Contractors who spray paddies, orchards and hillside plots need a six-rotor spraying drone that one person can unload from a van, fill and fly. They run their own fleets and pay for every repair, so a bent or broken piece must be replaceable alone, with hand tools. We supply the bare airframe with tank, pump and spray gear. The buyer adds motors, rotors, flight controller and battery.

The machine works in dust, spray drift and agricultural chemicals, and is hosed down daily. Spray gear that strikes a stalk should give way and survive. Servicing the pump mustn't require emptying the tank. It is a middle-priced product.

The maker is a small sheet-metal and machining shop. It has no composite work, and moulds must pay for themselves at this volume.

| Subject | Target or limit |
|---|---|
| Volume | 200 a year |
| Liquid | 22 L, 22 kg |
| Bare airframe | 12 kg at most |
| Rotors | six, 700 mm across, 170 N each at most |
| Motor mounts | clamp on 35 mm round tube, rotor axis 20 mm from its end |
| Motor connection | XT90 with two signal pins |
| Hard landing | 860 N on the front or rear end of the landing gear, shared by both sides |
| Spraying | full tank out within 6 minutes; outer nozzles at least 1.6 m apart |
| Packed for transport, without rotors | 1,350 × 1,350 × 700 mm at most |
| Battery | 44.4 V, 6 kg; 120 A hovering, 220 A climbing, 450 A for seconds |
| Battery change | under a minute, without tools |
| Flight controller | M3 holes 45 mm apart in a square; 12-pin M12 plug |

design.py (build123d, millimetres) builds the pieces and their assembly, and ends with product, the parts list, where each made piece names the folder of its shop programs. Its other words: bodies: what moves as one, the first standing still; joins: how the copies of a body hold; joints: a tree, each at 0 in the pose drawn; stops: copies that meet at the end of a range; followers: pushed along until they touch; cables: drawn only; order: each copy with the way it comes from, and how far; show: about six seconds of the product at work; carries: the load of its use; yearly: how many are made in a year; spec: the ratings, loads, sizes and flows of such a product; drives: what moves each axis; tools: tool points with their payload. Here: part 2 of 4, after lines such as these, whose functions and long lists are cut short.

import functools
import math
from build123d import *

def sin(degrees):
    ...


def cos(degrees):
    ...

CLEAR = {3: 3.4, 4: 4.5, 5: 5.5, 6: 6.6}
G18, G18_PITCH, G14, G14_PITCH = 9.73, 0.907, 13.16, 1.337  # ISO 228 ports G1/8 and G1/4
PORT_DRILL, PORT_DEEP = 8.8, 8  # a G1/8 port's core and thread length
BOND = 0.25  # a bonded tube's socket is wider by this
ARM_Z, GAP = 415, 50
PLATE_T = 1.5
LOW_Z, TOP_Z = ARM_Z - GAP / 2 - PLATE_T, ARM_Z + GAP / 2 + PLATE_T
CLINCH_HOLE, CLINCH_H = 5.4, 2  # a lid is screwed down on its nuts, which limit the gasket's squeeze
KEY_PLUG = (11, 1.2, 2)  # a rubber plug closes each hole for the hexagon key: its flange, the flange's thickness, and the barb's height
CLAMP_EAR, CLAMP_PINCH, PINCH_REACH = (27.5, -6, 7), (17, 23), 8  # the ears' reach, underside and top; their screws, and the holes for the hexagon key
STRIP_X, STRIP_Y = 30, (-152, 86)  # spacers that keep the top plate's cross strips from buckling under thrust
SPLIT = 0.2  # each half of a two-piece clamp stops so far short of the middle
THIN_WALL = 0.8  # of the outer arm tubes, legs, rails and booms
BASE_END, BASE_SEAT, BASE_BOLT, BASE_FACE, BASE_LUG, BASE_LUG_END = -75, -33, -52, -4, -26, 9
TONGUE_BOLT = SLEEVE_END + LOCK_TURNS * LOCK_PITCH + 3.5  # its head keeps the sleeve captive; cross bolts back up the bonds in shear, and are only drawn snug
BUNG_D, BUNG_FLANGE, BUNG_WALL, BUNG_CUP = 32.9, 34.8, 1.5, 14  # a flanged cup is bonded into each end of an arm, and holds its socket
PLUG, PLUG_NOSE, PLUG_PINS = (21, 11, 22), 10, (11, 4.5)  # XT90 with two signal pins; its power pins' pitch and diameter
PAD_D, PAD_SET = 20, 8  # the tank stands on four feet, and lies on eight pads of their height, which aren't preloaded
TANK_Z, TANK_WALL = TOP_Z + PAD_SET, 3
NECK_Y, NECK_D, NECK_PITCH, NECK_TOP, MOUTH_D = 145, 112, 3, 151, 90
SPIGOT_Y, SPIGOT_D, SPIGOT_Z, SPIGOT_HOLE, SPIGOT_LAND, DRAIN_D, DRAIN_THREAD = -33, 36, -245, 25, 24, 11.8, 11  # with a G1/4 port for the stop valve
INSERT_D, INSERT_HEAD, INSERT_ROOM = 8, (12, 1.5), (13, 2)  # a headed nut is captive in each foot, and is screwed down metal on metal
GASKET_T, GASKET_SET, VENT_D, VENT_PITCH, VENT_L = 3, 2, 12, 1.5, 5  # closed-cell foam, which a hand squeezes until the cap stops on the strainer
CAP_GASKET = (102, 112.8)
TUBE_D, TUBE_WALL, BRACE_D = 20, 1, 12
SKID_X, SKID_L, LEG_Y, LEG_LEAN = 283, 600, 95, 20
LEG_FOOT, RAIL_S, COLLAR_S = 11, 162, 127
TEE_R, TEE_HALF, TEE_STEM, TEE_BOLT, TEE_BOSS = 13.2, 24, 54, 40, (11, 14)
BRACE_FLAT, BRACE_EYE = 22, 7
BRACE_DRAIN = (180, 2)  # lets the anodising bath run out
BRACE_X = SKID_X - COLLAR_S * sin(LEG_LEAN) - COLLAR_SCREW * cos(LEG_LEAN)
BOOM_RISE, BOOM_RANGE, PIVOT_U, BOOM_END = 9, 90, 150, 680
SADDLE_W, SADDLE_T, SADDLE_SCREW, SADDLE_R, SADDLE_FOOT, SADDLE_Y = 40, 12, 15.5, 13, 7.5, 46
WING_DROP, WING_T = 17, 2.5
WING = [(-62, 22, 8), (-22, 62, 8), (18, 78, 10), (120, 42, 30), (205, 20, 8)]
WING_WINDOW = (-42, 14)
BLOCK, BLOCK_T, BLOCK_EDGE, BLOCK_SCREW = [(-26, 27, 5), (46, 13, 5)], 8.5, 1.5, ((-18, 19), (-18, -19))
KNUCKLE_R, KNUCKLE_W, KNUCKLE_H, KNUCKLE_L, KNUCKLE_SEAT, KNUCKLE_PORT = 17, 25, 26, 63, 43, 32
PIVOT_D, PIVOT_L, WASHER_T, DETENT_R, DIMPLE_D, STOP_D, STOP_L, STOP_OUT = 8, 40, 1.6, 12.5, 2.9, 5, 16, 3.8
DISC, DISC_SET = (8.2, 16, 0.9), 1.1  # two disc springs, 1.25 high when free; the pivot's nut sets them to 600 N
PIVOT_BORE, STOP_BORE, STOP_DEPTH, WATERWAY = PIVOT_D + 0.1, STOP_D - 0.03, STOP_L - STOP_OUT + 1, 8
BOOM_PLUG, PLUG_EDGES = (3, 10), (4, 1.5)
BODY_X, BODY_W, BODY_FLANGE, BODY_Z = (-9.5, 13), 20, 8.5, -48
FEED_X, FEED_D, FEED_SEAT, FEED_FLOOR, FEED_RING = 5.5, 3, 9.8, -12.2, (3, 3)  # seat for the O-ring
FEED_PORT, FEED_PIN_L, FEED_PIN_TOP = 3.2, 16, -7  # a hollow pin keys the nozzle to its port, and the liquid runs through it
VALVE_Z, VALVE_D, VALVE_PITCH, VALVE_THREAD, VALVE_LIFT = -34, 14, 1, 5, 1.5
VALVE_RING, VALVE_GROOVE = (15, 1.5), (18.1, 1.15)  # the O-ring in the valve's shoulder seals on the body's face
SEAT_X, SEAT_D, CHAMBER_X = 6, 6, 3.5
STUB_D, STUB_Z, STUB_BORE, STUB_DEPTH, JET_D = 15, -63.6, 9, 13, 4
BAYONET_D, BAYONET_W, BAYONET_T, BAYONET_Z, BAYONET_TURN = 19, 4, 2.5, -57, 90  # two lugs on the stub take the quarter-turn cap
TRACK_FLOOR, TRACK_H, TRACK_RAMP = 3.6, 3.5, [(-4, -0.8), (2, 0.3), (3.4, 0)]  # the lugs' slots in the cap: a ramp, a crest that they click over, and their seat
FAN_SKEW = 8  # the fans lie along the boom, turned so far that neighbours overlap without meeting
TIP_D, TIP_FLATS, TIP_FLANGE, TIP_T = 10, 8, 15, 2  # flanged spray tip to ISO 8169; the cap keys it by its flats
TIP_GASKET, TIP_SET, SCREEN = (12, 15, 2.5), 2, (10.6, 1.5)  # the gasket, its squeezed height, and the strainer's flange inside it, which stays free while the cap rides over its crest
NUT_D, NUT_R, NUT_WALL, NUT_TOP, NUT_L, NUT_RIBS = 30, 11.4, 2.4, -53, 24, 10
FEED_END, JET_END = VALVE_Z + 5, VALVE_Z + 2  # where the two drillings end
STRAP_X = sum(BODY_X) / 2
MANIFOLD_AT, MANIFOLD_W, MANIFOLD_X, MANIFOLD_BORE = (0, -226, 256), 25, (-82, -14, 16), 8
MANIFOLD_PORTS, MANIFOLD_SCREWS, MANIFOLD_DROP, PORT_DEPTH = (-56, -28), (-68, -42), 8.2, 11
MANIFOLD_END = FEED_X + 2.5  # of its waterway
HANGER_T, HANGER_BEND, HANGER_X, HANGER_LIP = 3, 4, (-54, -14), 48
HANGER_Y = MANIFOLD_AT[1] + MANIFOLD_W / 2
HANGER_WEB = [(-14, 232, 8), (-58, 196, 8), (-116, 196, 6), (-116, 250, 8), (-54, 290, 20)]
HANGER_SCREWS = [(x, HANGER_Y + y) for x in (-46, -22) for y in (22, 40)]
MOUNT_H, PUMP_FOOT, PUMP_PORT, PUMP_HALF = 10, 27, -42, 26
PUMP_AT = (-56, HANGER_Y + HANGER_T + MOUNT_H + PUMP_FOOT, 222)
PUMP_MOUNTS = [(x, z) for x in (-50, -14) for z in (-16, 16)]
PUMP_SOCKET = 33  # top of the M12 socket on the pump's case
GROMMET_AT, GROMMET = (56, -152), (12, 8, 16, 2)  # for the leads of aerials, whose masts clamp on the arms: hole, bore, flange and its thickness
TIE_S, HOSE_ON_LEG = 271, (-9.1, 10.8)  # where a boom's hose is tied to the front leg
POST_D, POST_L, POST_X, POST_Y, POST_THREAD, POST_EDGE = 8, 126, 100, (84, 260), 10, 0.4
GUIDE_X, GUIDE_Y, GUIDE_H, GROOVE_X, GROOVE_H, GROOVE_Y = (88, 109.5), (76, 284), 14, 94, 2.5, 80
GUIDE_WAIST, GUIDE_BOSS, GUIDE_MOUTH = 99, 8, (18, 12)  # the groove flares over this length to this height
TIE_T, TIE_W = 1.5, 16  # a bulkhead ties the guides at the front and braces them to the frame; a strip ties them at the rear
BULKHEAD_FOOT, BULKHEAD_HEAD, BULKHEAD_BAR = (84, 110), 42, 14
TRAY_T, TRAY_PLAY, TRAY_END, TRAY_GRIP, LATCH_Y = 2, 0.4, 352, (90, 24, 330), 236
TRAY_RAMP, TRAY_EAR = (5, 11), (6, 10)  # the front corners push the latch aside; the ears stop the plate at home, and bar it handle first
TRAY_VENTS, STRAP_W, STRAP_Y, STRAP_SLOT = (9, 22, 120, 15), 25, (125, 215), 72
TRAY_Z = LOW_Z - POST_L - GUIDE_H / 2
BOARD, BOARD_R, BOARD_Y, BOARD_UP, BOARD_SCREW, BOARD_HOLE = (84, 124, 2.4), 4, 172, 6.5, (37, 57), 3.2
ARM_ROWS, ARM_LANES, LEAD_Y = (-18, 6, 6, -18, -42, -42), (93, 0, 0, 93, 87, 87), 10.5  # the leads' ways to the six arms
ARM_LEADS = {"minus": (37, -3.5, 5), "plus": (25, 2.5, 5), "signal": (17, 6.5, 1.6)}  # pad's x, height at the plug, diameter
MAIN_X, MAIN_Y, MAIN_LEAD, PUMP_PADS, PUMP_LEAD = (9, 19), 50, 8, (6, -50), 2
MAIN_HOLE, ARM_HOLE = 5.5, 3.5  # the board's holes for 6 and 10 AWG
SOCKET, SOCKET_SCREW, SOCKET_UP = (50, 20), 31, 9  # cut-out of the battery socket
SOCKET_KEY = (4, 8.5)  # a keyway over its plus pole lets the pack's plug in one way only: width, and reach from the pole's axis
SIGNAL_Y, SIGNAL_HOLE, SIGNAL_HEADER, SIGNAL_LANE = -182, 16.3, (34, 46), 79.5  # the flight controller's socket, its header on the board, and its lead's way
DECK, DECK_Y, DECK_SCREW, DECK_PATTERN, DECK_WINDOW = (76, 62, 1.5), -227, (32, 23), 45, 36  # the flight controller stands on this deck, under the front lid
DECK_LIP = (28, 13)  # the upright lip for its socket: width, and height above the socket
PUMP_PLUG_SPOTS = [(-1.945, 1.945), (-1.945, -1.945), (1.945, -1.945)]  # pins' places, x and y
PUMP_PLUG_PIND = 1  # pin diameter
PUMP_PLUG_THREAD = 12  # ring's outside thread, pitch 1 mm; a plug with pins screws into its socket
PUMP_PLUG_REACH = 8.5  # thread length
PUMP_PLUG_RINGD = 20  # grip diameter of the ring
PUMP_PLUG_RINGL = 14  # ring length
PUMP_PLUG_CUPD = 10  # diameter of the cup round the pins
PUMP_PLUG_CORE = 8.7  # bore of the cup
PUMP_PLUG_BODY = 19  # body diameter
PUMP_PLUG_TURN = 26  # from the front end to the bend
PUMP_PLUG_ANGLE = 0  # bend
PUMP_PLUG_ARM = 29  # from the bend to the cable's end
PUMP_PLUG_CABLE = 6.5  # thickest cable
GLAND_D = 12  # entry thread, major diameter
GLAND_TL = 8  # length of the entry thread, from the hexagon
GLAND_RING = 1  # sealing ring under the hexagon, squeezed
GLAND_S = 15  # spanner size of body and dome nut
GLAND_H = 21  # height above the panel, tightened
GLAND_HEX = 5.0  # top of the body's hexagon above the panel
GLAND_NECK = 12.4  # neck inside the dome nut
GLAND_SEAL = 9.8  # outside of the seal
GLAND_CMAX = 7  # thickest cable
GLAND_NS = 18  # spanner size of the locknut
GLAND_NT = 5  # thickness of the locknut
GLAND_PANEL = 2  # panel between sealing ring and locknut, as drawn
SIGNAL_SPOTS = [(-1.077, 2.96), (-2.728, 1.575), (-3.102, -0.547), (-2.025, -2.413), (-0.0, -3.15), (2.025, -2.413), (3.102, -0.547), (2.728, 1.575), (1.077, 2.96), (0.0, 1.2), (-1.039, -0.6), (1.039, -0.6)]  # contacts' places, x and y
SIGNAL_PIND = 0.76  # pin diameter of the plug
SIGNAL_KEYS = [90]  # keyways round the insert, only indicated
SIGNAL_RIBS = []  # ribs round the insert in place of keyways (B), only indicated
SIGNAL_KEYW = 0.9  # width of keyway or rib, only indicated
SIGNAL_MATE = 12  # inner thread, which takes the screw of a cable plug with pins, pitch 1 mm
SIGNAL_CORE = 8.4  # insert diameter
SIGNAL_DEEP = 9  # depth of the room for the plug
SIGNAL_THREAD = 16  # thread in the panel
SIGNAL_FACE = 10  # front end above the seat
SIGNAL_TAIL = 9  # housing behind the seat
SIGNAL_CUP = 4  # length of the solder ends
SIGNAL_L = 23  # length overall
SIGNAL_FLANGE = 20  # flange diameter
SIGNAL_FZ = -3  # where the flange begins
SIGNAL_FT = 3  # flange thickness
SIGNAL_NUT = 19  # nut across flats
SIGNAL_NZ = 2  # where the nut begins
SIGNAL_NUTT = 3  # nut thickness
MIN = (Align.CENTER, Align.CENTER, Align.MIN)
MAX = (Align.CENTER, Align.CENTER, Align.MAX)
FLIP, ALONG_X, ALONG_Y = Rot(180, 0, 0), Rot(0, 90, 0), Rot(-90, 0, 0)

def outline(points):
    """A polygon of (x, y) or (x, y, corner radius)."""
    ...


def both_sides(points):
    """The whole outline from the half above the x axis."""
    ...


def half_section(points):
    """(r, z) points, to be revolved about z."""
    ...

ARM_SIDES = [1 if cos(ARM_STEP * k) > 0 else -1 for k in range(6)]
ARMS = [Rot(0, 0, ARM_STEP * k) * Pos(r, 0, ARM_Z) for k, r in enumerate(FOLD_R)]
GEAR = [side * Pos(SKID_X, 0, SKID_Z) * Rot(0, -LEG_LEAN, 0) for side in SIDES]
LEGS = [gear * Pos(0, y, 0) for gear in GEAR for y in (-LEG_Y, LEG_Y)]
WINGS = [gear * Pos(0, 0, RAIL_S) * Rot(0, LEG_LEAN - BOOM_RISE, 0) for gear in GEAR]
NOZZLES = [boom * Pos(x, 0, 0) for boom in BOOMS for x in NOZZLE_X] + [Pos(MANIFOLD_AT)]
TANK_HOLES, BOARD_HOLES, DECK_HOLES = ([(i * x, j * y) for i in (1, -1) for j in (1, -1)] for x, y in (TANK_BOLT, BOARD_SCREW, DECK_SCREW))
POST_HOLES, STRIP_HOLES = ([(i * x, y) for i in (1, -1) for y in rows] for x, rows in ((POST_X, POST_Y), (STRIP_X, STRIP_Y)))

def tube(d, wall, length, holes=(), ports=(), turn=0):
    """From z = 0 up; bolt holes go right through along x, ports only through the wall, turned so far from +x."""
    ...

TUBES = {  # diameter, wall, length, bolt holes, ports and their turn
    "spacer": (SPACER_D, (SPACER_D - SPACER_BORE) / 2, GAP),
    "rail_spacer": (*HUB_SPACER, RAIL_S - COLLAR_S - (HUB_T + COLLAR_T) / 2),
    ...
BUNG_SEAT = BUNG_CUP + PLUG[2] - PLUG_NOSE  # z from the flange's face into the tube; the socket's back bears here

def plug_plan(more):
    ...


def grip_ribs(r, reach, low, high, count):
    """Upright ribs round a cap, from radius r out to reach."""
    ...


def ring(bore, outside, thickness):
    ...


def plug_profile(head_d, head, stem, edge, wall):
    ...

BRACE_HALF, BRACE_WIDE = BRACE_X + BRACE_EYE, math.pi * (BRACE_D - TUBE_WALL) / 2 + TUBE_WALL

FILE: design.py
def make_brace():
    """Along x, with both ends pressed flat across y."""
    flat, whole = BRACE_HALF - BRACE_FLAT, BRACE_HALF - BRACE_FLAT - 1.2 * BRACE_D
    with BuildPart() as brace:
        for wall, mode in ((0, Mode.ADD), (TUBE_WALL, Mode.SUBTRACT)):
            with BuildSketch(Plane.YZ):
                Circle(BRACE_D / 2 - wall)
            extrude(amount=whole, both=True, mode=mode)
            for side in (1, -1):
                for x, across, along in ((whole, BRACE_D, BRACE_D), (flat, 2 * TUBE_WALL + 0.2, BRACE_WIDE - 0.4)):
                    with BuildSketch(Plane.YZ.offset(side * x)):
                        Ellipse(across / 2 - wall, along / 2 - wall)
                loft(ruled=True, mode=mode)
        for side in (1, -1):
            with BuildSketch(Plane.YZ.offset(side * flat)):
                SlotOverall(BRACE_WIDE, 2 * TUBE_WALL, rotation=90)
            extrude(amount=side * BRACE_FLAT)
            with Locations(Pos(side * BRACE_X, 0, 0) * ALONG_Y):
                Hole(CLEAR[4] / 2)
            with Locations(Pos(side * BRACE_DRAIN[0], 0, 0) * ALONG_Y):
                Hole(BRACE_DRAIN[1] / 2)
    return brace.part


# Booms

def half_clamp(plan, hole):
    """The tube lies along z, the half toward -y."""
    with BuildPart() as half:
        extrude(plan, amount=SADDLE_T / 2, both=True)
        with Locations(*[Pos(x, 0, 0) * ALONG_Y for x in (-SADDLE_SCREW, SADDLE_SCREW)]):
            Hole(hole / 2)
    return half.part


def saddle_plan():
    with BuildSketch() as plan:
        Circle(SADDLE_R)
        RectangleRounded(SADDLE_W, 2 * SADDLE_FOOT, 1)
        fillet(plan.vertices().filter_by(lambda v: abs(math.hypot(v.X, v.Y) - SADDLE_R) < 0.01 and abs(v.Y) > 1), 2.6)
        Circle(TUBE_D / 2, mode=Mode.SUBTRACT)
        split(bisect_by=Plane.XZ.offset(SPLIT))
    return plan.sketch.face()


def make_saddle():
    return half_clamp(saddle_plan(), CLEAR[4])


def rail_block_plan():
    half = SADDLE_W / 2
    with BuildSketch() as plan:
        add(outline([(half, -SPLIT), (half, -WING_DROP, 1), (-half, -WING_DROP, 1), (-half, -SPLIT)]))
        Circle(TUBE_D / 2, mode=Mode.SUBTRACT)
    return plan.sketch.face()


def make_rail_block():
    with BuildPart() as block:
        add(half_clamp(rail_block_plan(), 4))
        with Locations(ALONG_Y):
            Hole(FEED_D / 2)
    return block.part


def make_boom_plate():
    with BuildPart() as plate:
        with BuildSketch():
            add(outline(both_sides(WING)))
            with Locations((WING_WINDOW[0], 0)):
                Circle(WING_WINDOW[1] / 2, mode=Mode.SUBTRACT)
            with GridLocations(2 * SADDLE_SCREW, 2 * SADDLE_Y, 2, 2):
                Circle(CLEAR[4] / 2, mode=Mode.SUBTRACT)
            with Locations(*[(PIVOT_U + u, y) for u, y in BLOCK_SCREW]):
                Circle(CLEAR[4] / 2, mode=Mode.SUBTRACT)
            for u, d in ((0, PIVOT_D + 0.3), (DETENT_R, CLEAR[6])):
                with Locations((PIVOT_U + u, 0)):
                    Circle(d / 2, mode=Mode.SUBTRACT)
            with BuildLine(mode=Mode.PRIVATE):  # the stop pin's track: it meets the ends at both ends of the swing
                slack = math.degrees(0.3 / DETENT_R)
                track = CenterArc((PIVOT_U, 0), DETENT_R, 180 + slack, BOOM_RANGE - 2 * slack)
            SlotArc(track, STOP_D + 0.6, mode=Mode.SUBTRACT)
        extrude(amount=WING_T / 2, both=True)
    return plate.part


def make_pivot_block():
    with BuildPart() as block:
        extrude(outline(both_sides(BLOCK)), amount=BLOCK_T)
        chamfer(block.faces().sort_by(Axis.Z)[-1].edges(), BLOCK_EDGE)
        Hole(PIVOT_D / 2)
        with Locations((DETENT_R, 0)):
            Hole(3)
        with Locations(*BLOCK_SCREW):
            Hole(2)
    return block.part


def knuckle_plan():
    with BuildSketch() as plan:
        Circle(KNUCKLE_R)
        with Locations((KNUCKLE_L / 2, 0)):
            RectangleRounded(KNUCKLE_L, KNUCKLE_W, 2)
        fillet(plan.vertices().filter_by(lambda v: abs(math.hypot(v.X, v.Y) - KNUCKLE_R) < 0.01 and abs(v.Y) > 1), 8)
    return plan.sketch.face()


def make_boom_knuckle():
    top = KNUCKLE_H / 2
    with BuildPart() as knuckle:
        extrude(knuckle_plan(), amount=top, both=True)
        Hole(PIVOT_BORE / 2)
        with Locations(Pos(KNUCKLE_SEAT, 0, 0) * ALONG_X):
            Cylinder((TUBE_D + BOND) / 2, KNUCKLE_L, align=MIN, mode=Mode.SUBTRACT)
            Cylinder(WATERWAY / 2, KNUCKLE_SEAT - KNUCKLE_PORT, align=MAX, mode=Mode.SUBTRACT)
        with Locations((KNUCKLE_PORT, 0, -top)):
            Cylinder(G18 / 2, PORT_DEEP, align=MIN, mode=Mode.SUBTRACT)
            Cylinder(PORT_DRILL / 2, top + WATERWAY / 2, align=MIN, mode=Mode.SUBTRACT)
        with Locations((-DETENT_R, 0, top)):
            Cylinder(STOP_BORE / 2, STOP_DEPTH, align=MAX, mode=Mode.SUBTRACT)
        with Locations((0, 0, top)):
            with PolarLocations(DETENT_R, 3, -BOOM_RANGE, 3 * BOOM_RANGE):
                Cone(0, DIMPLE_D / 2, DIMPLE_D / 2, align=MAX, mode=Mode.SUBTRACT)
    return knuckle.part


def make_boom():
    return tube(*TUBES["boom"])


def make_boom_plug():
    with BuildPart() as plug:
        revolve(half_section(plug_profile(TUBE_D, *BOOM_PLUG, PLUG_EDGES[1], THIN_WALL)))
    return plug.part


def nozzle_plan():
    """Seen along the boom."""
    right = [(SADDLE_W / 2, -SPLIT), (SADDLE_W / 2, -BODY_FLANGE, 1), (14, -BODY_FLANGE, 3.5), (BODY_W / 2, -16, 6), (BODY_W / 2, STUB_Z)]
    with BuildSketch() as plan:
        add(outline(right + [(-p[0], *p[1:]) for p in right[::-1]]))
        Circle(TUBE_D / 2, mode=Mode.SUBTRACT)
    return plan.sketch.face()


STUB_PROFILE = [(STUB_D / 2 - 0.5, STUB_Z), (STUB_D / 2, STUB_Z + 0.5), (STUB_D / 2, BODY_Z)]


def bayonet_plan():
    """The stub and its two lugs, seen from above."""
    with BuildSketch() as plan:
        Rectangle(2 * BAYONET_D, BAYONET_W, rotation=FAN_SKEW - BAYONET_TURN / 2)
        Circle(BAYONET_D / 2, mode=Mode.INTERSECT)
        Circle(STUB_D / 2)
        fillet(plan.vertices().filter_by(lambda v: abs(math.hypot(v.X, v.Y) - STUB_D / 2) < 0.01 and abs(v.Y) > 1), 1.05)
    return plan.sketch.face()


def make_nozzle_body():
    with BuildPart() as body:
        extrude(Plane.YZ.offset(BODY_X[0]) * nozzle_plan(), amount=BODY_X[1] - BODY_X[0])
        revolve(half_section(STUB_PROFILE + [(SADDLE_W, BODY_Z), (SADDLE_W, STUB_Z)]), mode=Mode.SUBTRACT)
        extrude(Pos(0, 0, BAYONET_Z) * bayonet_plan(), amount=BAYONET_T, dir=(0, 0, -1))
        with Locations(Pos(BODY_X[1], 0, VALVE_Z) * ALONG_X):
            Cylinder(VALVE_D / 2, VALVE_THREAD, align=MAX, mode=Mode.SUBTRACT)
            Cylinder((VALVE_D - VALVE_PITCH) / 2, BODY_X[1] - CHAMBER_X, align=MAX, mode=Mode.SUBTRACT)
        with Locations(Pos(SEAT_X, 0, VALVE_Z) * ALONG_X):
            Cylinder(SEAT_D / 2, SEAT_X - CHAMBER_X, align=MAX)
            Cylinder(FEED_D / 2, SEAT_X - 0.5, align=MAX, mode=Mode.SUBTRACT)
        with Locations((FEED_X, 0, 0)):
            Cylinder(FEED_SEAT / 2, -FEED_FLOOR, align=MAX, mode=Mode.SUBTRACT)
            Cylinder(FEED_D / 2, -FEED_END, align=MAX, mode=Mode.SUBTRACT)
        with Locations((0, 0, STUB_Z)):
            Cylinder(STUB_BORE / 2, STUB_DEPTH, align=MIN, mode=Mode.SUBTRACT)
            Cylinder(JET_D / 2, JET_END - STUB_Z, align=MIN, mode=Mode.SUBTRACT)
        with Locations((STRAP_X, SADDLE_SCREW), (STRAP_X, -SADDLE_SCREW)):
            Hole(2)
    return body.part


NUT_SEAT, NUT_LEDGE = NUT_TOP - STUB_Z + TIP_SET + TIP_T, NUT_TOP - BAYONET_Z  # z from the cap's mouth toward the tip
NUT_OUTSIDE = [(0, NUT_L), (TIP_D / 2 + 2.6, NUT_L, 1), (TIP_D / 2 + 3, NUT_SEAT + NUT_WALL + 1.5), (NUT_R, NUT_SEAT + 1.5, 2), (NUT_R + 0.3, 0), (0, 0)]
TRACK = [(y, NUT_LEDGE + z) for y, z in [(-NUT_D, TRACK_RAMP[0][1]), *TRACK_RAMP, (NUT_D, 0), (NUT_D, TRACK_H), (-NUT_D, TRACK_H)]]


def cap_room():
    """The bore, the lugs' way in, and the seat that keys the tip."""
    with BuildPart() as room:
        Cone(STUB_D / 2 + 0.35, STUB_D / 2 + 0.2, NUT_SEAT, align=MIN)
        for z, length, d, width, turn in ((0, NUT_LEDGE + TRACK_H, BAYONET_D + 0.7, BAYONET_W + 1.4, -BAYONET_TURN / 2), (NUT_SEAT, NUT_L - NUT_SEAT, TIP_D + 0.6, TIP_FLATS + 0.4, 0)):
            with BuildSketch(Plane.XY.offset(z)):
                Circle(d / 2)
                Rectangle(2 * d, width, rotation=turn, mode=Mode.INTERSECT)
            extrude(amount=length, taper=0.6)
    return room.part


def make_nozzle_cap(tracks=(0, 180)):
    with BuildPart() as cap:
        revolve(half_section(NUT_OUTSIDE))
        add(grip_ribs(NUT_R - 1.4, NUT_D / 2, 0, NUT_SEAT, NUT_RIBS))
        add(cap_room(), mode=Mode.SUBTRACT)
        for turn in tracks:
            extrude(Rot(0, 0, turn) * (Plane.YZ.offset(TRACK_FLOOR) * outline(TRACK)), amount=NUT_D, mode=Mode.SUBTRACT)
    return cap.part


# Pump group

def make_manifold():
    x0, x1, x2 = MANIFOLD_X
    with BuildPart() as block:
        with BuildSketch(Plane.YZ.offset(x0)):
            Rectangle(MANIFOLD_W, MANIFOLD_W)
        extrude(amount=x1 - x0)
        revolve(outline([(x1, 0), (x1, TUBE_D / 2), (x2 - 1, TUBE_D / 2), (x2, TUBE_D / 2 - 1), (x2, 0)]), Axis.X)
        with Locations(Pos(x0, 0, 0) * ALONG_X):
            Cylinder(MANIFOLD_BORE / 2, MANIFOLD_END - x0, align=MIN, mode=Mode.SUBTRACT)
        with Locations(Pos(x0, 0, 0) * ALONG_X, *[Pos(x, 0, MANIFOLD_W / 2) * FLIP for x in MANIFOLD_PORTS]):
            Cylinder(G18 / 2, PORT_DEEP, align=MIN, mode=Mode.SUBTRACT)
            Cylinder(PORT_DRILL / 2, PORT_DEPTH, align=MIN, mode=Mode.SUBTRACT)
        with Locations((FEED_X, 0, 0)):
            Cylinder(FEED_PORT / 2, TUBE_D, align=MAX, mode=Mode.SUBTRACT)
        with Locations(*[Pos(x, 0, -MANIFOLD_DROP) * ALONG_Y for x in MANIFOLD_SCREWS]):
            Hole(2)
    return block.part


HANGER_HOLES = [(x, MANIFOLD_AT[2] - MANIFOLD_DROP) for x in MANIFOLD_SCREWS] + [(PUMP_AT[0] + x, PUMP_AT[2] + z) for x, z in PUMP_MOUNTS]


def hanger_web(top):
    with BuildSketch() as web:
        add(outline([(HANGER_X[0], top), (HANGER_X[1], top), *HANGER_WEB]))
        with Locations(*HANGER_HOLES):
            Circle(CLEAR[4] / 2, mode=Mode.SUBTRACT)
    return web.sketch.face()


def make_pump_hanger():
    outer = HANGER_BEND + HANGER_T
    with BuildPart() as hanger:
        extrude(Plane.XZ.offset(-HANGER_Y) * hanger_web(LOW_Z - outer), amount=HANGER_T, dir=(0, 1, 0))
        with BuildSketch(Plane.YZ.offset(HANGER_X[0])):
            with Locations((HANGER_Y + outer, LOW_Z - outer)):
                Circle(outer)
                Circle(HANGER_BEND, mode=Mode.SUBTRACT)
                Rectangle(outer, outer, align=(Align.MAX, Align.MIN), mode=Mode.INTERSECT)
        extrude(amount=HANGER_X[1] - HANGER_X[0])
        lip = [(HANGER_X[0], HANGER_Y + outer), (HANGER_X[1], HANGER_Y + outer), (HANGER_X[1], HANGER_Y + HANGER_LIP, 4), (HANGER_X[0], HANGER_Y + HANGER_LIP, 4)]
        extrude(Pos(0, 0, LOW_Z) * outline(lip), amount=-HANGER_T)
        with Locations(*[(x, y, LOW_Z) for x, y in HANGER_SCREWS]):
            Hole(CLEAR[4] / 2, 2 * HANGER_T)
    return hanger.part


# Battery tray and board

def make_tray_post():
    with BuildPart() as post:
        Cylinder(POST_D / 2, POST_L)
        chamfer(post.edges().filter_by(GeomType.CIRCLE), POST_EDGE)
        with Locations(Pos(0, 0, POST_L / 2), FLIP * Pos(0, 0, POST_L / 2)):
            Hole(2, POST_THREAD + 2)
            Hole(1.65, POST_THREAD + 4)
    return post.part


def guide_plan():
    """Slim between the boss for the front post and that for the latch and the rear one."""
    (x0, x1), (y0, y1), slope = GUIDE_X, GUIDE_Y, GUIDE_X[1] - GUIDE_WAIST
    front, rear = POST_Y[0] + GUIDE_BOSS, LATCH_Y - 2 * GUIDE_BOSS
    return outline([(x0, y0), (x1, y0, 4), (x1, front, 6), (GUIDE_WAIST, front + slope, 8), (GUIDE_WAIST, rear - slope, 8), (x1, rear, 6), (x1, y1, 4), (x0, y1)])


def make_tray_guide():
    with BuildPart() as guide:
        extrude(guide_plan(), amount=GUIDE_H / 2, both=True)
        with BuildSketch(Plane.YZ.offset(GUIDE_X[0])):
            with Locations((GUIDE_Y[1], 0)):
                SlotCenterToCenter(2 * (GUIDE_Y[1] - GROOVE_Y + 1), GROOVE_H)
            add(outline(both_sides([(GUIDE_Y[1] - GUIDE_MOUTH[0], GROOVE_H / 2), (GUIDE_Y[1], GUIDE_MOUTH[1] / 2)])))
        extrude(amount=GROOVE_X - GUIDE_X[0], mode=Mode.SUBTRACT)
        with Locations(*[(POST_X, y) for y in POST_Y]):
            Hole(CLEAR[4] / 2)
        with Locations(Pos(GUIDE_X[0], LATCH_Y, 0) * ALONG_X):
            Hole(4)
    return guide.part


def make_battery_plate():
    half, (count, pitch, length, width) = GROOVE_X - TRAY_PLAY, TRAY_VENTS
    (ramp, ramp_l), (ear, ear_l), home = TRAY_RAMP, TRAY_EAR, GUIDE_Y[1]
    right = [(half - ramp, GROOVE_Y, 2), (half, GROOVE_Y + ramp_l, 10), (half, home), (half + ear, home, 2), (half + ear, home + ear_l, 6), (TRAY_GRIP[0] / 2 + 8, TRAY_END, 14)]
    with BuildPart() as plate:
        with BuildSketch():
            add(outline(right + [(-p[0], *p[1:]) for p in right[::-1]]))
            with Locations((0, TRAY_GRIP[2])):
                SlotOverall(*TRAY_GRIP[:2], mode=Mode.SUBTRACT)
            with Locations((0, (GROOVE_Y + TRAY_GRIP[2] - TRAY_GRIP[1] / 2) / 2)):
                with GridLocations(0, pitch, 1, count):
                    SlotOverall(length, width, mode=Mode.SUBTRACT)
            with Locations(*[(x, y) for x in (-STRAP_SLOT, STRAP_SLOT) for y in STRAP_Y]):
                SlotOverall(STRAP_W + 6, 5, rotation=90, mode=Mode.SUBTRACT)
            with Locations((half, LATCH_Y), (-half, LATCH_Y)):
                RectangleRounded(8, 5, 0.8, mode=Mode.SUBTRACT)
        extrude(amount=TRAY_T / 2, both=True)
    return plate.part


def quarter_bend(plane, centre, thickness, length, corner):
    """A bend of one thickness' inside radius, which fills that corner about its centre."""
    with BuildPart() as bend:
        with BuildSketch(plane):
            with Locations(centre):
                Circle(2 * thickness)
                Circle(thickness, mode=Mode.SUBTRACT)
                Rectangle(2 * thickness, 2 * thickness, align=corner, mode=Mode.INTERSECT)
        extrude(amount=length)
    return bend.part


TIE_Z = TRAY_Z - GUIDE_H / 2 - TIE_T
BULKHEAD_Z = (TIE_Z + 2 * TIE_T, LOW_Z - 2 * TIE_T)  # where its web runs into the bends
BULKHEAD_TABS = [(x0, x1, POST_Y[0], 0) for x0, x1 in (BULKHEAD_FOOT, [-x for x in BULKHEAD_FOOT[::-1]])] + [(-BULKHEAD_HEAD, BULKHEAD_HEAD, STRIP_Y[1], 1)]  # from x to x, the screws' row, foot or head


def bulkhead_web():
    """A trestle, seen from the front."""
    (low, high), foot, bar = BULKHEAD_Z, BULKHEAD_FOOT[1], BULKHEAD_BAR
    with BuildSketch() as web:
        for mode, right in ((Mode.ADD, [(foot, low), (foot, low + bar / 2, 4), (BULKHEAD_HEAD, high - bar / 2, 4), (BULKHEAD_HEAD, high)]),
                            (Mode.SUBTRACT, [(foot - 1.4 * bar, low + bar, 6), (BULKHEAD_HEAD - bar, high - bar, 6)])):
            add(outline(right + [(-p[0], *p[1:]) for p in right[::-1]]), mode=mode)
    return web.sketch.face()


def bulkhead_tab(x0, x1, row):
    """Seen from above, from the bend on."""
    with BuildSketch() as tab:
        add(outline([(x0, GUIDE_Y[0]), (x1, GUIDE_Y[0]), (x1, row + TIE_W / 2, 4), (x0, row + TIE_W / 2, 4)]))
        with Locations(*[p for p in POST_HOLES + STRIP_HOLES if p[1] == row and x0 < p[0] < x1]):
            Circle(CLEAR[4] / 2, mode=Mode.SUBTRACT)
    return tab.sketch.face()


def make_tray_bulkhead():
    with BuildPart() as bulkhead:
        extrude(Plane.XZ.offset(2 * TIE_T - GUIDE_Y[0]) * bulkhead_web(), amount=TIE_T, dir=(0, 1, 0))
        for x0, x1, row, head in BULKHEAD_TABS:
            add(quarter_bend(Plane.YZ.offset(x0), (GUIDE_Y[0], BULKHEAD_Z[head]), TIE_T, x1 - x0, (Align.MAX, Align.MIN if head else Align.MAX)))
            extrude(Pos(0, 0, LOW_Z - TIE_T if head else TIE_Z) * bulkhead_tab(x0, x1, row), amount=TIE_T)
    return bulkhead.part


def make_tray_tie():
    with BuildPart() as tie:
        with BuildSketch():
            SlotCenterToCenter(2 * POST_X, TIE_W)
            with GridLocations(2 * POST_X, 0, 2, 1):
                Circle(CLEAR[4] / 2, mode=Mode.SUBTRACT)
        extrude(amount=TIE_T)
    return tie.part


DECK_Z = LOW_Z + PLATE_T + BOARD_UP
DECK_BEND, LIP_Y = DECK[0] / 2 - 2 * DECK[2], (SIGNAL_Y - DECK_Y - DECK_LIP[0] / 2, SIGNAL_Y - DECK_Y + DECK_LIP[0] / 2)


def deck_plan():
    """The deck, and the tail from which the lip is bent up."""
    x, y = DECK[0] / 2, DECK[1] / 2
    with BuildSketch() as plan:
        add(outline([(-x, -y, 4), (x, -y, 4), (x, y - 2, 1), (DECK_BEND - 1, y - 2, 0.9), (DECK_BEND - 1, LIP_Y[0]), (DECK_BEND, LIP_Y[0]), (DECK_BEND, LIP_Y[1]), (x / 2, LIP_Y[1], 4), (0, y, 4), (-x, y, 4)]))
        Circle(DECK_WINDOW / 2, mode=Mode.SUBTRACT)
        with Locations(*DECK_HOLES):
            Circle(CLEAR[3] / 2, mode=Mode.SUBTRACT)
        with GridLocations(DECK_PATTERN, DECK_PATTERN, 2, 2):
            Circle(CLEAR[3] / 2, mode=Mode.SUBTRACT)
    return plan.sketch.face()


def deck_lip():
    """Seen along x, from the bend up."""
    low, socket = 2 * DECK[2], ARM_Z - DECK_Z
    with BuildSketch() as lip:
        add(outline([(LIP_Y[0], low), (LIP_Y[1], low), (LIP_Y[1], socket + DECK_LIP[1], 8), (LIP_Y[0], socket + DECK_LIP[1], 8)]))
        with Locations((sum(LIP_Y) / 2, socket)):
            Circle(SIGNAL_HOLE / 2, mode=Mode.SUBTRACT)
    return lip.sketch.face()


def make_controller_deck():
    thick = DECK[2]
    with BuildPart() as deck:
        extrude(deck_plan(), amount=thick)
        add(quarter_bend(Plane.XZ.offset(-LIP_Y[1]), (DECK_BEND, 2 * thick), thick, DECK_LIP[0], (Align.MIN, Align.MAX)))
        extrude(Plane.YZ.offset(DECK_BEND + thick) * deck_lip(), amount=thick)
    return deck.part


def make_power_board():
    with BuildPart() as board:
        with BuildSketch():
            RectangleRounded(*BOARD[:2], BOARD_R)
            with Locations(*BOARD_HOLES):
                Circle(BOARD_HOLE / 2, mode=Mode.SUBTRACT)
            with Locations(*[(side * x, MAIN_Y) for side in (1, -1) for x in MAIN_X]):
                Circle(MAIN_HOLE / 2, mode=Mode.SUBTRACT)
            with Locations(*[(side * ARM_LEADS[kind][0], row) for side, row in zip(ARM_SIDES, ARM_ROWS) for kind in ("plus", "minus")]):
                Circle(ARM_HOLE / 2, mode=Mode.SUBTRACT)
        extrude(amount=BOARD[2])
    return board.part


# Bought parts

def screw(d, length, button=False):
    """ISO 7380 button head or ISO 4762 cap screw."""
    head, high, key = {3: (5.7, 1.65, 2), 4: (7.6, 2.2, 2.5)}[d] if button else {4: (7, 4, 3), 5: (8.5, 5, 4)}[d]
    crown = [(head / 2, 0.15 * high), (0.45 * head, 0.45 * high), (0.24 * head, high)] if button else [(head / 2, 0.9 * high), (0.45 * head, high)]
    with BuildPart() as part:
        revolve(half_section([(0, -length), (0.39 * d, -length), (d / 2, 0.12 * d - length), (d / 2, 0), (head / 2, 0), *crown, (0, high)]))
        with BuildSketch(Plane.XY.offset(high)):
            RegularPolygon(key / 2, 6, major_radius=False)
        extrude(amount=-0.55 * high, mode=Mode.SUBTRACT)
    return part.part


def lock_nut(d):
    """ISO 10511."""
    flats, hexagon, high = {4: (7, 3.2, 5), 5: (8, 4.7, 6.2), 6: (10, 5.2, 7)}[d]
    with BuildPart() as nut:
        with BuildSketch():
            RegularPolygon(flats / 2, 6, major_radius=False, rotation=30)
        extrude(amount=hexagon)
        Cylinder(0.47 * flats, high, align=MIN)
        Hole(d / 2)
    return nut.part


def shoulder_screw(d, length, thread, tail, neck, head, high, key):
    """ISO 7379; the shoulder's end is at z = 0."""
    with BuildPart() as part:
        revolve(half_section([(0, -tail), (thread / 2 - 0.5, -tail), (thread / 2, 0.5 - tail), (thread / 2, -neck), (0.385 * thread, -neck), (0.385 * thread, 0), (d / 2 - 0.2, 0), (d / 2 - 0.01, 0.2),
                              (d / 2 - 0.01, length), (head / 2, length), (head / 2, length + high - 0.4), (head / 2 - 0.4, length + high), (0, length + high)]))
        with BuildSketch(Plane.XY.offset(length + high)):
            RegularPolygon(key / 2, 6, major_radius=False)
        extrude(amount=-0.55 * high, mode=Mode.SUBTRACT)
    return part.part


def turned(points):
    with BuildPart() as part:
        revolve(half_section(points))
    return part.part


def o_ring(bore, cord):
    with BuildPart() as seal:
        Torus((bore + cord) / 2, cord / 2)
    return seal.part


def make_fold_bush():
    return turned([(3.01, -7), (3.8, -7), (4, -6.4), (4, 0), (6, 0), (6, 1), (3.5, 1), (3.01, 0.5)])


def make_stop_pin():
    r = STOP_D / 2
    return turned([(0, 0), (r - 0.2, 0), (r, 0.8), (r, STOP_L - 0.3), (r - 0.3, STOP_L), (0, STOP_L)])


def make_disc_spring():
    """As fitted; the outer edge stands on z = 0."""
    bore, outside, thick = DISC
    return turned([(outside / 2, 0), (outside / 2, thick), (bore / 2, DISC_SET), (bore / 2, DISC_SET - thick)])


def spring_pin(length):
    with BuildPart() as pin:
        add(ring(FEED_D - 0.6, FEED_D, length))
        chamfer(pin.edges().filter_by(GeomType.CIRCLE).group_by(SortBy.RADIUS)[-1], 0.15)
        Box(FEED_D, 0.36, length, align=(Align.MIN, Align.CENTER, Align.MIN), mode=Mode.SUBTRACT)
    return pin.part


def make_tank_nut():
    """Its knurl bites into the foot, and is drawn as a plain round"""
    (head, thick), r, seat = INSERT_HEAD, INSERT_D / 2 + 0.04, PAD_SET - INSERT_ROOM[1]
    return turned([(2.5, 0), (r - 0.3, 0), (r, 0.5), (r, seat), (head / 2, seat), (head / 2, seat + thick), (2.5, seat + thick)])


def make_lid_nut():
    return turned([(2, -0.9), (CLINCH_HOLE / 2, -0.9), (CLINCH_HOLE / 2, 0), (3.95, 0), (3.95, CLINCH_H), (2, CLINCH_H)])


def make_aerial_grommet():
    """Closed by a skin until a lead is pushed through."""
    hole, bore, flange, lip = (GROMMET[0] / 2, GROMMET[1] / 2, GROMMET[2] / 2, GROMMET[3])
    top = PLATE_T + lip
    return turned([(0, -lip), (flange, -lip, 0.8), (flange, 0), (hole, 0), (hole, PLATE_T), (flange, PLATE_T), (flange, top, 0.8), (bore, top), (bore, 0.6 - lip), (0, 0.6 - lip)])


def make_key_plug():
    """z up from the bottom plate's underside."""
    hole, flange, thick, top = PINCH_REACH / 2, KEY_PLUG[0] / 2, KEY_PLUG[1], PLATE_T + KEY_PLUG[2]
    return turned([(0, -thick), (flange, -thick, 0.5), (flange, 0), (hole, 0), (hole, PLATE_T), (hole + 0.7, PLATE_T), (hole - 1, top), (0, top)])


def make_hose_tie():
    """Round a leg along z and the hose that lies on its +x side."""
    apart, thick = math.hypot(*HOSE_ON_LEG), 1.2
    with BuildPart() as tie:
        with BuildSketch():
            for more, mode in ((thick, Mode.ADD), (0, Mode.SUBTRACT)):
                leg, hose = TUBE_D / 2 + more, ELBOW[4] / 2 + more
                lean = math.degrees(math.acos((leg - hose) / apart))
                Circle(leg, mode=mode)
                with Locations((apart, 0)):
                    Circle(hose, mode=mode)
                add(outline(both_sides([(leg * cos(lean), leg * sin(lean)), (apart + hose * cos(lean), hose * sin(lean))])), mode=mode)
        extrude(amount=1.8, both=True)
        with Locations((0, TUBE_D / 2 + 2.5)):
            Box(6.4, 4.6, 6.2)
    return tie.part


def make_mount_plate():
    return turned([(0, 1), (4.7, 1), (4.7, 0), (2, 0), (2, -9.5), (1.5, -10), (0, -10)])


def make_mount_rubber():
    return turned([(0, 1), (5, 1), (5, MOUNT_H - 1), (0, MOUNT_H - 1)])


def basket(flange, thickness, d, depth, slots):
    """A mesh thimble: the flange stands on z = 0, the mesh hangs below it."""
    with BuildPart() as mesh:
        revolve(half_section([(d / 2 - 1, thickness), (flange / 2, thickness), (flange / 2, 0), (d / 2, 0), (0.45 * d, -depth), (0, -depth), (0, 1 - depth), (0.45 * d - 1, 1 - depth)]))
        with Locations((0, 0, -depth / 2)):
            with PolarLocations(d / 2, slots):
                Box(d / 3, 1.6 * d / slots, depth - 4, mode=Mode.SUBTRACT)
    return mesh.part


def make_filler_strainer():
    return basket(CAP_GASKET[0] - 1, GASKET_SET, MOUTH_D - 1, 70, 12)


def make_tip_strainer():
    r, depth = STUB_BORE / 2 - 0.5, STUB_DEPTH - 3
    return turned([(r - 1, SCREEN[1]), (SCREEN[0] / 2, SCREEN[1]), (SCREEN[0] / 2, 0), (r, 0), (r - 0.4, -depth), (r - 1.4, -depth)])


def make_spray_tip():
    """The slit, the flats and the fan lie along x."""
    with BuildPart() as tip:
        revolve(half_section([(2.5, 0), (TIP_FLANGE / 2, 0), (TIP_FLANGE / 2, TIP_T), (TIP_D / 2, TIP_T), (TIP_D / 2, 13.5, 1.5), (0.8, 13.5), (0.8, 11), (2.5, 9)]))
        extrude(Plane.YZ * outline([(0, 11), (1.2, 14), (-1.2, 14)]), amount=TIP_D, both=True, mode=Mode.SUBTRACT)
        with Locations(*[(0, side * TIP_FLATS, TIP_T) for side in (1, -1)]):
            Box(TIP_FLANGE, TIP_FLATS, TIP_FLANGE, align=MIN, mode=Mode.SUBTRACT)
    return tip.part


def make_cap_vent():
    with BuildPart() as vent:
        revolve(half_section([(2, -VENT_L), (VENT_D / 2, -VENT_L), (VENT_D / 2, 0), (8.5, 0), (8.5, 2.2, 1), (0, 2.2), (0, 1.4), (2, 1.4)]))
        with Locations(Pos(0, 0, 0.8) * ALONG_X):
            Hole(0.5)
    return vent.part


def make_valve_case():
    """z from the nozzle body's face, outward."""
    groove = [(VALVE_D / 2, VALVE_GROOVE[1]), (VALVE_GROOVE[0] / 2, VALVE_GROOVE[1]), (VALVE_GROOVE[0] / 2, 0)]
    return turned([(3.55, -VALVE_THREAD), (VALVE_D / 2, -VALVE_THREAD), *groove, (10, 0), (10, 7), (13, 10), (13, 27, 3), (2.05, 27), (2.05, 4 + VALVE_LIFT), (3.55, 4 + VALVE_LIFT)])


def make_valve_knob():
    return turned([(0, 25.7), (2.06, 25.7), (2.06, 27), (8, 27), (8, 31, 2), (0, 31)])


def make_valve_poppet():
    """Its rubber face, and the spring behind it, are left off"""
    seat = SEAT_X - BODY_X[1]
    return turned([(0, seat), (3.5, seat), (3.5, 4), (2, 4), (2, 24), (0, 24)])


def make_detent_body():
    with BuildPart() as body:
        revolve(half_section([(1.69, 0), (2.5, 0), (3, -0.5), (3, -13.5), (2.5, -14), (0, -14), (0, -8.6), (1.8, -8.6), (1.8, -0.2), (1.69, -0.2)]))
        with Locations((0, 0, -14)):
            Box(8, 1, 2.4, mode=Mode.SUBTRACT)
    return body.part


def make_detent_ball():
    with BuildPart() as ball:
        with Locations((0, 0, -0.75)):
            Sphere(1.75)
    return ball.part


def make_latch_body():
    with BuildPart() as body:
        Cylinder(4, 15, align=MAX)
        with BuildSketch():
            RegularPolygon(5, 6, major_radius=False)
        extrude(amount=5)
        Hole(2.03)
    return body.part


def make_latch_pin():
    return turned([(0, -19), (1.7, -19), (2, -18.7), (2, 5.3), (5.6, 5.3), (5.6, 11, 4), (9, 15, 2), (9, 22.3, 5), (0, 22.3)])


def make_battery_strap():
    """Threaded through two slots of the plate; drawn as a flat loop, without its tail and buckle"""
    with BuildPart() as strap:
        with BuildSketch(Plane.XZ):
            RectangleRounded(2 * STRAP_SLOT - 2.4, TRAY_T + 2.4, 1.2)
            Rectangle(2 * STRAP_SLOT - 4.8, TRAY_T, mode=Mode.SUBTRACT)
        extrude(amount=STRAP_W / 2, both=True)
    return strap.part

def hose_fitting(thread, tail, flats, body, hose, bore, high, reach=0):
    """A push-in fitting that seats on z = 0; with reach it is an elbow toward +x."""
    mouth = Pos(reach, 0, high) * ALONG_X if reach else Pos(0, 0, high)
    with BuildPart() as fitting:
        Cylinder(thread / 2, tail, align=MAX)
        with BuildSketch():
            RegularPolygon(flats / 2, 6, major_radius=False)
        extrude(amount=5)
        with Locations((0, 0, 5)):
            Cylinder(body / 2, high - 5 + (body / 2 + 0.5 if reach else -2.5), align=MIN)
        fillet(fitting.faces().sort_by(Axis.Z)[-1].edges(), 3 if reach else 0.6)
        with Locations(mouth):
            Cylinder(hose / 2 + 2, 3, align=MAX)
        if reach:
            with Locations(Pos(0, 0, high) * ALONG_X):
                Cylinder(body / 2 - 0.3, reach - 2.5, align=MIN)
                Cylinder(bore / 2 - 0.1, reach, align=MIN, mode=Mode.SUBTRACT)
        with Locations(mouth):
            Cylinder(hose / 2 + 0.1, 16, align=MAX, mode=Mode.SUBTRACT)
        with Locations((0, 0, -tail)):
            Cylinder(bore / 2, tail + high + bore / 2, align=MIN, mode=Mode.SUBTRACT)
    return fitting.part


STRAIGHT, ELBOW, BIG_ELBOW = (G18, 6, 14, 13.8, 8, 6, 21), (G18, 6, 13, 15, 8, 5.6, 15, 23.5), (G14, 7, 16, 21, 12, 8.4, 17.5, 30)
STOP_VALVE, COCK_D, COCK_Z, BOWL = (G14, 8, 19, 22, 12, 8.4, 26, 32), 13, 16, (28, 8, 58)


def make_stop_valve():
    with BuildPart() as valve:
        add(hose_fitting(*STOP_VALVE))
        with Locations((0, 0, COCK_Z)):
            Cylinder(COCK_D / 2, STOP_VALVE[7], align=MIN, mode=Mode.SUBTRACT)
    return valve.part


def make_stop_lever():
    """The plug and its wings, which lie along the hose when it is open."""
    body, _, bore, high = STOP_VALVE[3:7]
    top = high + body / 2 + 0.7
    with BuildPart() as lever:
        with Locations((0, 0, COCK_Z)):
            Cylinder(COCK_D / 2 - 0.03, top + 8 - COCK_Z, align=MIN)
            Cylinder(bore / 2, high + bore / 2 - COCK_Z, align=MIN, mode=Mode.SUBTRACT)
        with BuildSketch(Plane.XY.offset(top)):
            SlotOverall(40, 5)
        extrude(amount=8)
        with Locations(Pos(0, 0, high) * ALONG_X):
            Cylinder(bore / 2 - 0.1, COCK_D, align=MIN, mode=Mode.SUBTRACT)
    return lever.part


def make_outlet_filter():
    """An elbow whose ribbed bowl lies along y, and unscrews with the screen in it; its inside is left off"""
    d, start, end = BOWL
    with BuildPart() as strainer:
        add(hose_fitting(*BIG_ELBOW))
        with Locations(Pos(0, 0, BIG_ELBOW[6]) * ALONG_Y):
            add(turned([(0, start), (d / 2, start, 2), (d / 2, start + 12), (d / 2 - 2, start + 12), (d / 2 - 2.5, end, 4), (0, end)]))
            add(grip_ribs(d / 2 - 4, d / 2, start + 14, end - 8, 8))
    return strainer.part


def make_pump_case():
    with BuildPart() as case:
        with BuildSketch(Plane.YZ.offset(-58)):
            RectangleRounded(48, 2 * PUMP_HALF, 9)
        extrude(amount=34)
        with BuildSketch(Plane.YZ.offset(-58)):
            Circle(14)
            with GridLocations(34, 38, 2, 2):
                Circle(2.8)
        extrude(amount=-2.5)
        revolve(outline([(-24, 0), (-24, 24), (8, 24), (8, 22), (10, 22), (10, 24), (18, 24), (18, 12), (24, 12), (24, 19.5), (50, 19.5), (50, 8), (54, 8), (54, 0)]), Axis.X)
        with Locations((-32, 6.5 - PUMP_FOOT, 0)):
            Box(50, 13, 44)
        with Locations((0, 0, PUMP_SOCKET)):
            Cylinder(8, PUMP_SOCKET - 20, align=MAX)
            Cylinder(PUMP_PLUG_THREAD / 2, PUMP_PLUG_REACH + 0.5, align=MAX, mode=Mode.SUBTRACT)
        with Locations(Pos(-10, 0, 0) * ALONG_X):
            Cylinder(4.03, 70, align=MIN, mode=Mode.SUBTRACT)
        with Locations(*[Pos(x, -PUMP_FOOT, z) * ALONG_Y for x, z in PUMP_MOUNTS]):
            Cylinder(2, 12, align=MIN, mode=Mode.SUBTRACT)
        for d, place in ((G14, Pos(PUMP_PORT, 0, -PUMP_HALF)), (G18, Pos(PUMP_PORT, 0, PUMP_HALF) * FLIP)):
            with Locations(place):
                Cylinder(d / 2, 9, align=MIN, mode=Mode.SUBTRACT)
                Cylinder(4.2, PUMP_HALF, align=MIN, mode=Mode.SUBTRACT)
    return case.part


def make_pump_rotor():
    with BuildPart() as rotor:
        revolve(outline([(-9.9, 0), (-9.9, 4), (54.1, 4), (54.1, 8), (56, 8), (56, 20), (20, 20), (20, 23.5), (60, 23.5, 3), (60, 0)]), Axis.X)
        with BuildSketch(Plane.YZ.offset(60)):
            with PolarLocations(14, 6):
                Circle(4)
        extrude(amount=-4, mode=Mode.SUBTRACT)
    return rotor.part


def make_battery_socket():
    """Its flange lies on z = 0, inside the rim; the mouth points to -z."""
    with BuildPart() as socket:
        with BuildSketch():
            RectangleRounded(2 * SOCKET_SCREW + 10, SOCKET[1] + 5, 3)
        extrude(amount=6)
        with BuildSketch(Plane.XY.offset(-9)):
            RectangleRounded(SOCKET[0] - 0.6, SOCKET[1] - 0.6, 2)
        extrude(amount=25)
        with BuildSketch(Plane.XY.offset(-9)):
            with GridLocations(sum(MAIN_X), 0, 2, 1):
                Circle(6)
            with Locations((sum(MAIN_X) / 2, 0)):
                Rectangle(*SOCKET_KEY, align=(Align.CENTER, Align.MIN))
        extrude(amount=12, mode=Mode.SUBTRACT)
        with GridLocations(2 * SOCKET_SCREW, 0, 2, 1):
            Hole(1.5)
    return socket.part


def nose_plan(play=0):
    """One end is pointed, so that the plug goes on one way only."""
    x, y = PLUG[0] / 2 - 1.2 + play, PLUG[1] / 2 - 1.2 + play
    return outline(both_sides([(-x, y), (x - 2.5, y), (x, y - 2.5)]))


def contact_plan():
    with BuildSketch() as plan:
        with GridLocations(PLUG_PINS[0], 0, 2, 1):
            Circle(PLUG_PINS[1] / 2)
        with GridLocations(0, 4, 1, 2):
            Circle(0.5)
    return plan.sketch


def make_motor_socket():
    """z as in its bung."""
    with BuildPart() as socket:
        extrude(Pos(0, 0, BUNG_CUP) * plug_plan(0), amount=BUNG_SEAT - BUNG_CUP)
        extrude(Pos(0, 0, BUNG_CUP) * nose_plan(), amount=-PLUG_NOSE)
        extrude(Pos(0, 0, BUNG_CUP) * contact_plan(), amount=-PLUG_NOSE, mode=Mode.SUBTRACT)
    return socket.part


PLUG_BACK = BUNG_CUP - PLUG_NOSE - 14


def make_arm_plug():
    mouth = BUNG_CUP - PLUG_NOSE
    with BuildPart() as plug:
        extrude(Pos(0, 0, PLUG_BACK) * plug_plan(0), amount=BUNG_CUP - 0.3 - PLUG_BACK)
        extrude(Pos(0, 0, mouth) * nose_plan(0.1), amount=PLUG_NOSE, mode=Mode.SUBTRACT)
        extrude(Pos(0, 0, mouth) * contact_plan(), amount=PLUG_NOSE - 2)
    return plug.part


def make_pump_plug_body():
    arm = Location((0, 0, PUMP_PLUG_TURN), (0, PUMP_PLUG_ANGLE, 0))
    with BuildPart() as body:
        with Locations((0, 0, 0.4)):
            Cylinder(PUMP_PLUG_CUPD / 2, PUMP_PLUG_RINGL + 1, align=(Align.CENTER, Align.CENTER, Align.MIN))
        with Locations((0, 0, PUMP_PLUG_RINGL + 0.1)):
            Cylinder(PUMP_PLUG_BODY / 2, PUMP_PLUG_TURN - PUMP_PLUG_RINGL - 0.1, align=(Align.CENTER, Align.CENTER, Align.MIN))
        with Locations((0, 0, PUMP_PLUG_TURN)):
            Sphere(PUMP_PLUG_BODY / 2)  # the elbow, hidden in a straight plug
        with BuildSketch(Plane(arm)):
            Circle(PUMP_PLUG_BODY / 2)
        extrude(amount=PUMP_PLUG_ARM - 10)
        with BuildSketch(Plane(arm * Location((0, 0, PUMP_PLUG_ARM - 10)))):
            Circle(PUMP_PLUG_BODY / 2 - 0.8)
            with PolarLocations(PUMP_PLUG_BODY / 2 - 0.8, 12):  # the gland nut's grip
                Circle(0.7, mode=Mode.SUBTRACT)
        extrude(amount=10)
        with BuildSketch(Plane(arm * Location((0, 0, PUMP_PLUG_ARM)))):
            Circle(PUMP_PLUG_CABLE / 2)
        extrude(amount=-12, mode=Mode.SUBTRACT)
        with BuildSketch():
            Circle(PUMP_PLUG_CORE / 2)
        extrude(amount=PUMP_PLUG_REACH + 0.5, mode=Mode.SUBTRACT)
        with Locations((0, PUMP_PLUG_CORE / 2, 0.4)):  # the key
            Box(0.7, 0.5, PUMP_PLUG_REACH + 0.5, align=(Align.CENTER, Align.CENTER, Align.MIN))
        with Locations(*PUMP_PLUG_SPOTS):
            Cylinder(PUMP_PLUG_PIND / 2 + 0.03, 2 * PUMP_PLUG_RINGL, mode=Mode.SUBTRACT)
    return body.part


def make_pump_plug_ring():
    with BuildPart() as ring:
        Cylinder(PUMP_PLUG_THREAD / 2, PUMP_PLUG_RINGL, align=(Align.CENTER, Align.CENTER, Align.MIN))
        chamfer(ring.faces().sort_by(Axis.Z)[0].edges(), 0.4)
        with BuildSketch(Plane.XY.offset(PUMP_PLUG_REACH)):
            Circle(PUMP_PLUG_RINGD / 2)
            with PolarLocations(PUMP_PLUG_RINGD / 2, 24):
                Rectangle(0.7, 0.7, mode=Mode.SUBTRACT)
        extrude(amount=PUMP_PLUG_RINGL - PUMP_PLUG_REACH)
        Cylinder(PUMP_PLUG_CUPD / 2 + 0.1, 3 * PUMP_PLUG_RINGL, mode=Mode.SUBTRACT)
    return ring.part


def make_pump_plug_pins():
    with BuildPart() as pins:
        with BuildSketch(Plane.XY.offset(1.5)):
            with Locations(*PUMP_PLUG_SPOTS):
                Circle(PUMP_PLUG_PIND / 2)
        extrude(amount=PUMP_PLUG_RINGL - 1.5)
        chamfer(pins.faces().group_by(Axis.Z)[0].edges(), 0.2 * PUMP_PLUG_PIND)
    return pins.part


def gland_helper(s, z, h):
    with BuildPart() as hexagon:
        with Locations((0, 0, z)):
            Cylinder(0.578 * s, h, align=(Align.CENTER, Align.CENTER, Align.MIN))
        chamfer(hexagon.faces().sort_by(Axis.Z)[-1].edges(), 0.05 * s)
        with BuildSketch(Plane.XY.offset(z)):
            RegularPolygon(s / 2, 6, major_radius=False)
        extrude(amount=h, mode=Mode.INTERSECT)
    return hexagon.part


def make_gland_body():
    r, top, end = GLAND_D / 2, 0.66 * GLAND_H, GLAND_RING - GLAND_TL
    with BuildPart() as body:
        add(gland_helper(GLAND_S, GLAND_RING, GLAND_HEX - GLAND_RING))
        with BuildSketch(Plane.XZ):  # entry thread below, neck for the dome nut above
            Polygon((0, end), (r - 0.7, end), (r, end + 0.7), (r, GLAND_RING + 0.5), (GLAND_NECK / 2, GLAND_RING + 0.5), (GLAND_NECK / 2, top), (0, top), align=None)
        revolve(axis=Axis.Z)
        with BuildSketch(Plane.XZ):  # cable bore, and the pocket of the seal
            Polygon((0, -GLAND_TL - 1), (GLAND_CMAX / 2 + 0.4, -GLAND_TL - 1), (GLAND_CMAX / 2 + 0.4, GLAND_HEX), (GLAND_SEAL / 2, GLAND_HEX), (GLAND_SEAL / 2, top + 1), (0, top + 1), align=None)
        revolve(axis=Axis.Z, mode=Mode.SUBTRACT)
    return body.part


def make_gland_seal():
    with BuildPart() as seal:
        with BuildSketch(Plane.XZ):
            Polygon((GLAND_CMAX / 2, GLAND_HEX), (GLAND_SEAL / 2 - 0.05, GLAND_HEX), (GLAND_SEAL / 2 - 0.05, 0.7 * GLAND_H), (GLAND_CMAX / 2 + 0.6, 0.93 * GLAND_H), (GLAND_CMAX / 2, 0.93 * GLAND_H), align=None)
        revolve(axis=Axis.Z)
        with BuildSketch():  # the sealing ring under the hexagon
            Circle(GLAND_S / 2)
            Circle(GLAND_D / 2 + 0.1, mode=Mode.SUBTRACT)
        extrude(amount=GLAND_RING)
    return seal.part


def make_gland_dome_nut():
    low, mouth = GLAND_HEX + 1, GLAND_CMAX / 2 + 0.7
    with BuildPart() as nut:
        add(gland_helper(GLAND_S, low, 0.64 * GLAND_H - low))
        with BuildSketch(Plane.XZ):  # the rounded dome
            with BuildLine():
                Polyline((0, low), (0.48 * GLAND_S, low), (0.48 * GLAND_S, 0.7 * GLAND_H))
                RadiusArc((0.48 * GLAND_S, 0.7 * GLAND_H), (mouth + 0.5, GLAND_H), -0.42 * GLAND_S)
                Polyline((mouth + 0.5, GLAND_H), (0, GLAND_H), (0, low))
            make_face()
        revolve(axis=Axis.Z)
        with BuildSketch(Plane.XZ):  # thread, then the cone that squeezes the seal
            Polygon((0, low - 1), (GLAND_NECK / 2 + 0.05, low - 1), (GLAND_NECK / 2 + 0.05, 0.67 * GLAND_H), (GLAND_SEAL / 2, 0.7 * GLAND_H + 0.1), (mouth, 0.93 * GLAND_H), (mouth, GLAND_H + 1), (0, GLAND_H + 1), align=None)
        revolve(axis=Axis.Z, mode=Mode.SUBTRACT)
    return nut.part


def make_gland_locknut():
    with BuildPart() as nut:
        add(gland_helper(GLAND_NS, GLAND_PANEL, GLAND_NT), rotation=(180, 0, 0))
        Cylinder(GLAND_D / 2 + 0.05, 4 * GLAND_H, mode=Mode.SUBTRACT)
    return nut.part


def make_signal_shell():
    with BuildPart() as shell:
        with Locations((0, 0, -SIGNAL_TAIL)):
            Cylinder(SIGNAL_THREAD / 2, SIGNAL_TAIL + SIGNAL_FACE, align=(Align.CENTER, Align.CENTER, Align.MIN))
        with Locations((0, 0, SIGNAL_FZ)):
            Cylinder(SIGNAL_FLANGE / 2, SIGNAL_FT, align=(Align.CENTER, Align.CENTER, Align.MIN))
        chamfer(shell.faces().sort_by(Axis.Z)[-1].edges(), 0.4)
        Cylinder(SIGNAL_MATE / 2, 3 * SIGNAL_L, mode=Mode.SUBTRACT)
    return shell.part


def make_signal_insert():
    with BuildPart() as insert:
        with Locations((0, 0, -SIGNAL_TAIL)):
            Cylinder(SIGNAL_MATE / 2 - 0.03, SIGNAL_TAIL + SIGNAL_FACE - SIGNAL_DEEP, align=(Align.CENTER, Align.CENTER, Align.MIN))
            Cylinder(SIGNAL_CORE / 2, SIGNAL_TAIL + SIGNAL_FACE - 0.5, align=(Align.CENTER, Align.CENTER, Align.MIN))
        for turn in SIGNAL_KEYS:  # keyways of the coding
            with Locations(Location((0, 0, SIGNAL_FACE), (0, 0, turn)) * Location((SIGNAL_CORE / 2, 0, 0))):
                Box(0.7, SIGNAL_KEYW, 2 * SIGNAL_DEEP, mode=Mode.SUBTRACT)
        for turn in SIGNAL_RIBS:  # coding B has a rib instead, so that no A plug enters
            with Locations(Location((0, 0, SIGNAL_FACE - 0.5 - SIGNAL_DEEP / 2), (0, 0, turn)) * Location((SIGNAL_CORE / 2, 0, 0))):
                Box(1.2, SIGNAL_KEYW, SIGNAL_DEEP)
        with Locations(*SIGNAL_SPOTS):
            Cylinder(SIGNAL_PIND / 2 + 0.23, 3 * SIGNAL_L, mode=Mode.SUBTRACT)
    return insert.part


def make_signal_contacts():
    with BuildPart() as contacts:
        with BuildSketch(Plane.XY.offset(-SIGNAL_TAIL - SIGNAL_CUP)):
            with Locations(*SIGNAL_SPOTS):
                Circle(SIGNAL_PIND / 2 + 0.2)
        extrude(amount=SIGNAL_L - 0.8)
        for z, depth in ((SIGNAL_FACE - 0.8, -SIGNAL_DEEP), (-SIGNAL_TAIL - SIGNAL_CUP, SIGNAL_CUP - 0.8)):  # for the plug's pins, and for the solder
            with BuildSketch(Plane.XY.offset(z)):
                with Locations(*SIGNAL_SPOTS):
                    Circle(SIGNAL_PIND / 2 + 0.02)
            extrude(amount=depth, mode=Mode.SUBTRACT)
    return contacts.part


def make_signal_nut():
    with BuildPart() as nut:
        with BuildSketch(Plane.XY.offset(SIGNAL_NZ)):
            RegularPolygon(SIGNAL_NUT / 2, 6, major_radius=False)
            Circle(SIGNAL_THREAD / 2 + 0.04, mode=Mode.SUBTRACT)
        extrude(amount=SIGNAL_NUTT)
    return nut.part


# Where each copy lies

def at(frames, *places):
    return [frame * place for frame in frames for place in places]


def over(points, z, turn=Location()):
    return [Pos(x, y, z) * turn for x, y in points]


TANK, BOARD_AT, PUMP = Pos(0, 0, TANK_Z), Pos(0, BOARD_Y, LOW_Z + BOARD_UP + PLATE_T), Pos(PUMP_AT)
CAP, OUTLET = TANK * Pos(0, NECK_Y, NECK_TOP + GASKET_SET), TANK * Pos(0, SPIGOT_Y, SPIGOT_Z) * Rot(0, 180, 0)
UPRIGHT = Location(Plane((0, 0, 0), (0, 1, 0), (1, 0, 0)))  # a split block's bore along x, the block below it
TEES = at(LEGS, *[Location(Plane((0, 0, 0), (0, side, 0), (side, 0, 0))) for side in (1, -1)])
HUBS = [leg * Pos(0, 0, RAIL_S) * Rot(0, 0, turn) for leg, turn in zip(LEGS, (90, -90) * 2)]
COLLARS = [leg * Pos(0, 0, COLLAR_S) * turn for leg, turn in zip(LEGS, (Location(), FLIP) * 2)]
SKID_ENDS = at(GEAR, ALONG_Y * Pos(0, 0, SKID_L / 2), ALONG_Y * FLIP * Pos(0, 0, SKID_L / 2))
RAIL_SEATS = at(WINGS, *[Pos(0, y, 0) * Rot(90, 0, 0) for y in (-SADDLE_Y, SADDLE_Y)])
STRAPS = at(NOZZLES, Pos(STRAP_X, 0, 0) * FLIP * UPRIGHT)
SADDLE_SCREWS = [Pos(x, -SADDLE_FOOT, 0) * Rot(90, 0, 0) for x in (-SADDLE_SCREW, SADDLE_SCREW)]
CROSS_BOLTS = at(ARMS, Pos(BASE_BOLT, 0, 0), Pos(TONGUE_BOLT, 0, 0))
TEE_BOLTS = at(TEES[::2], Location(), Pos(0, TEE_BOLT, 0))
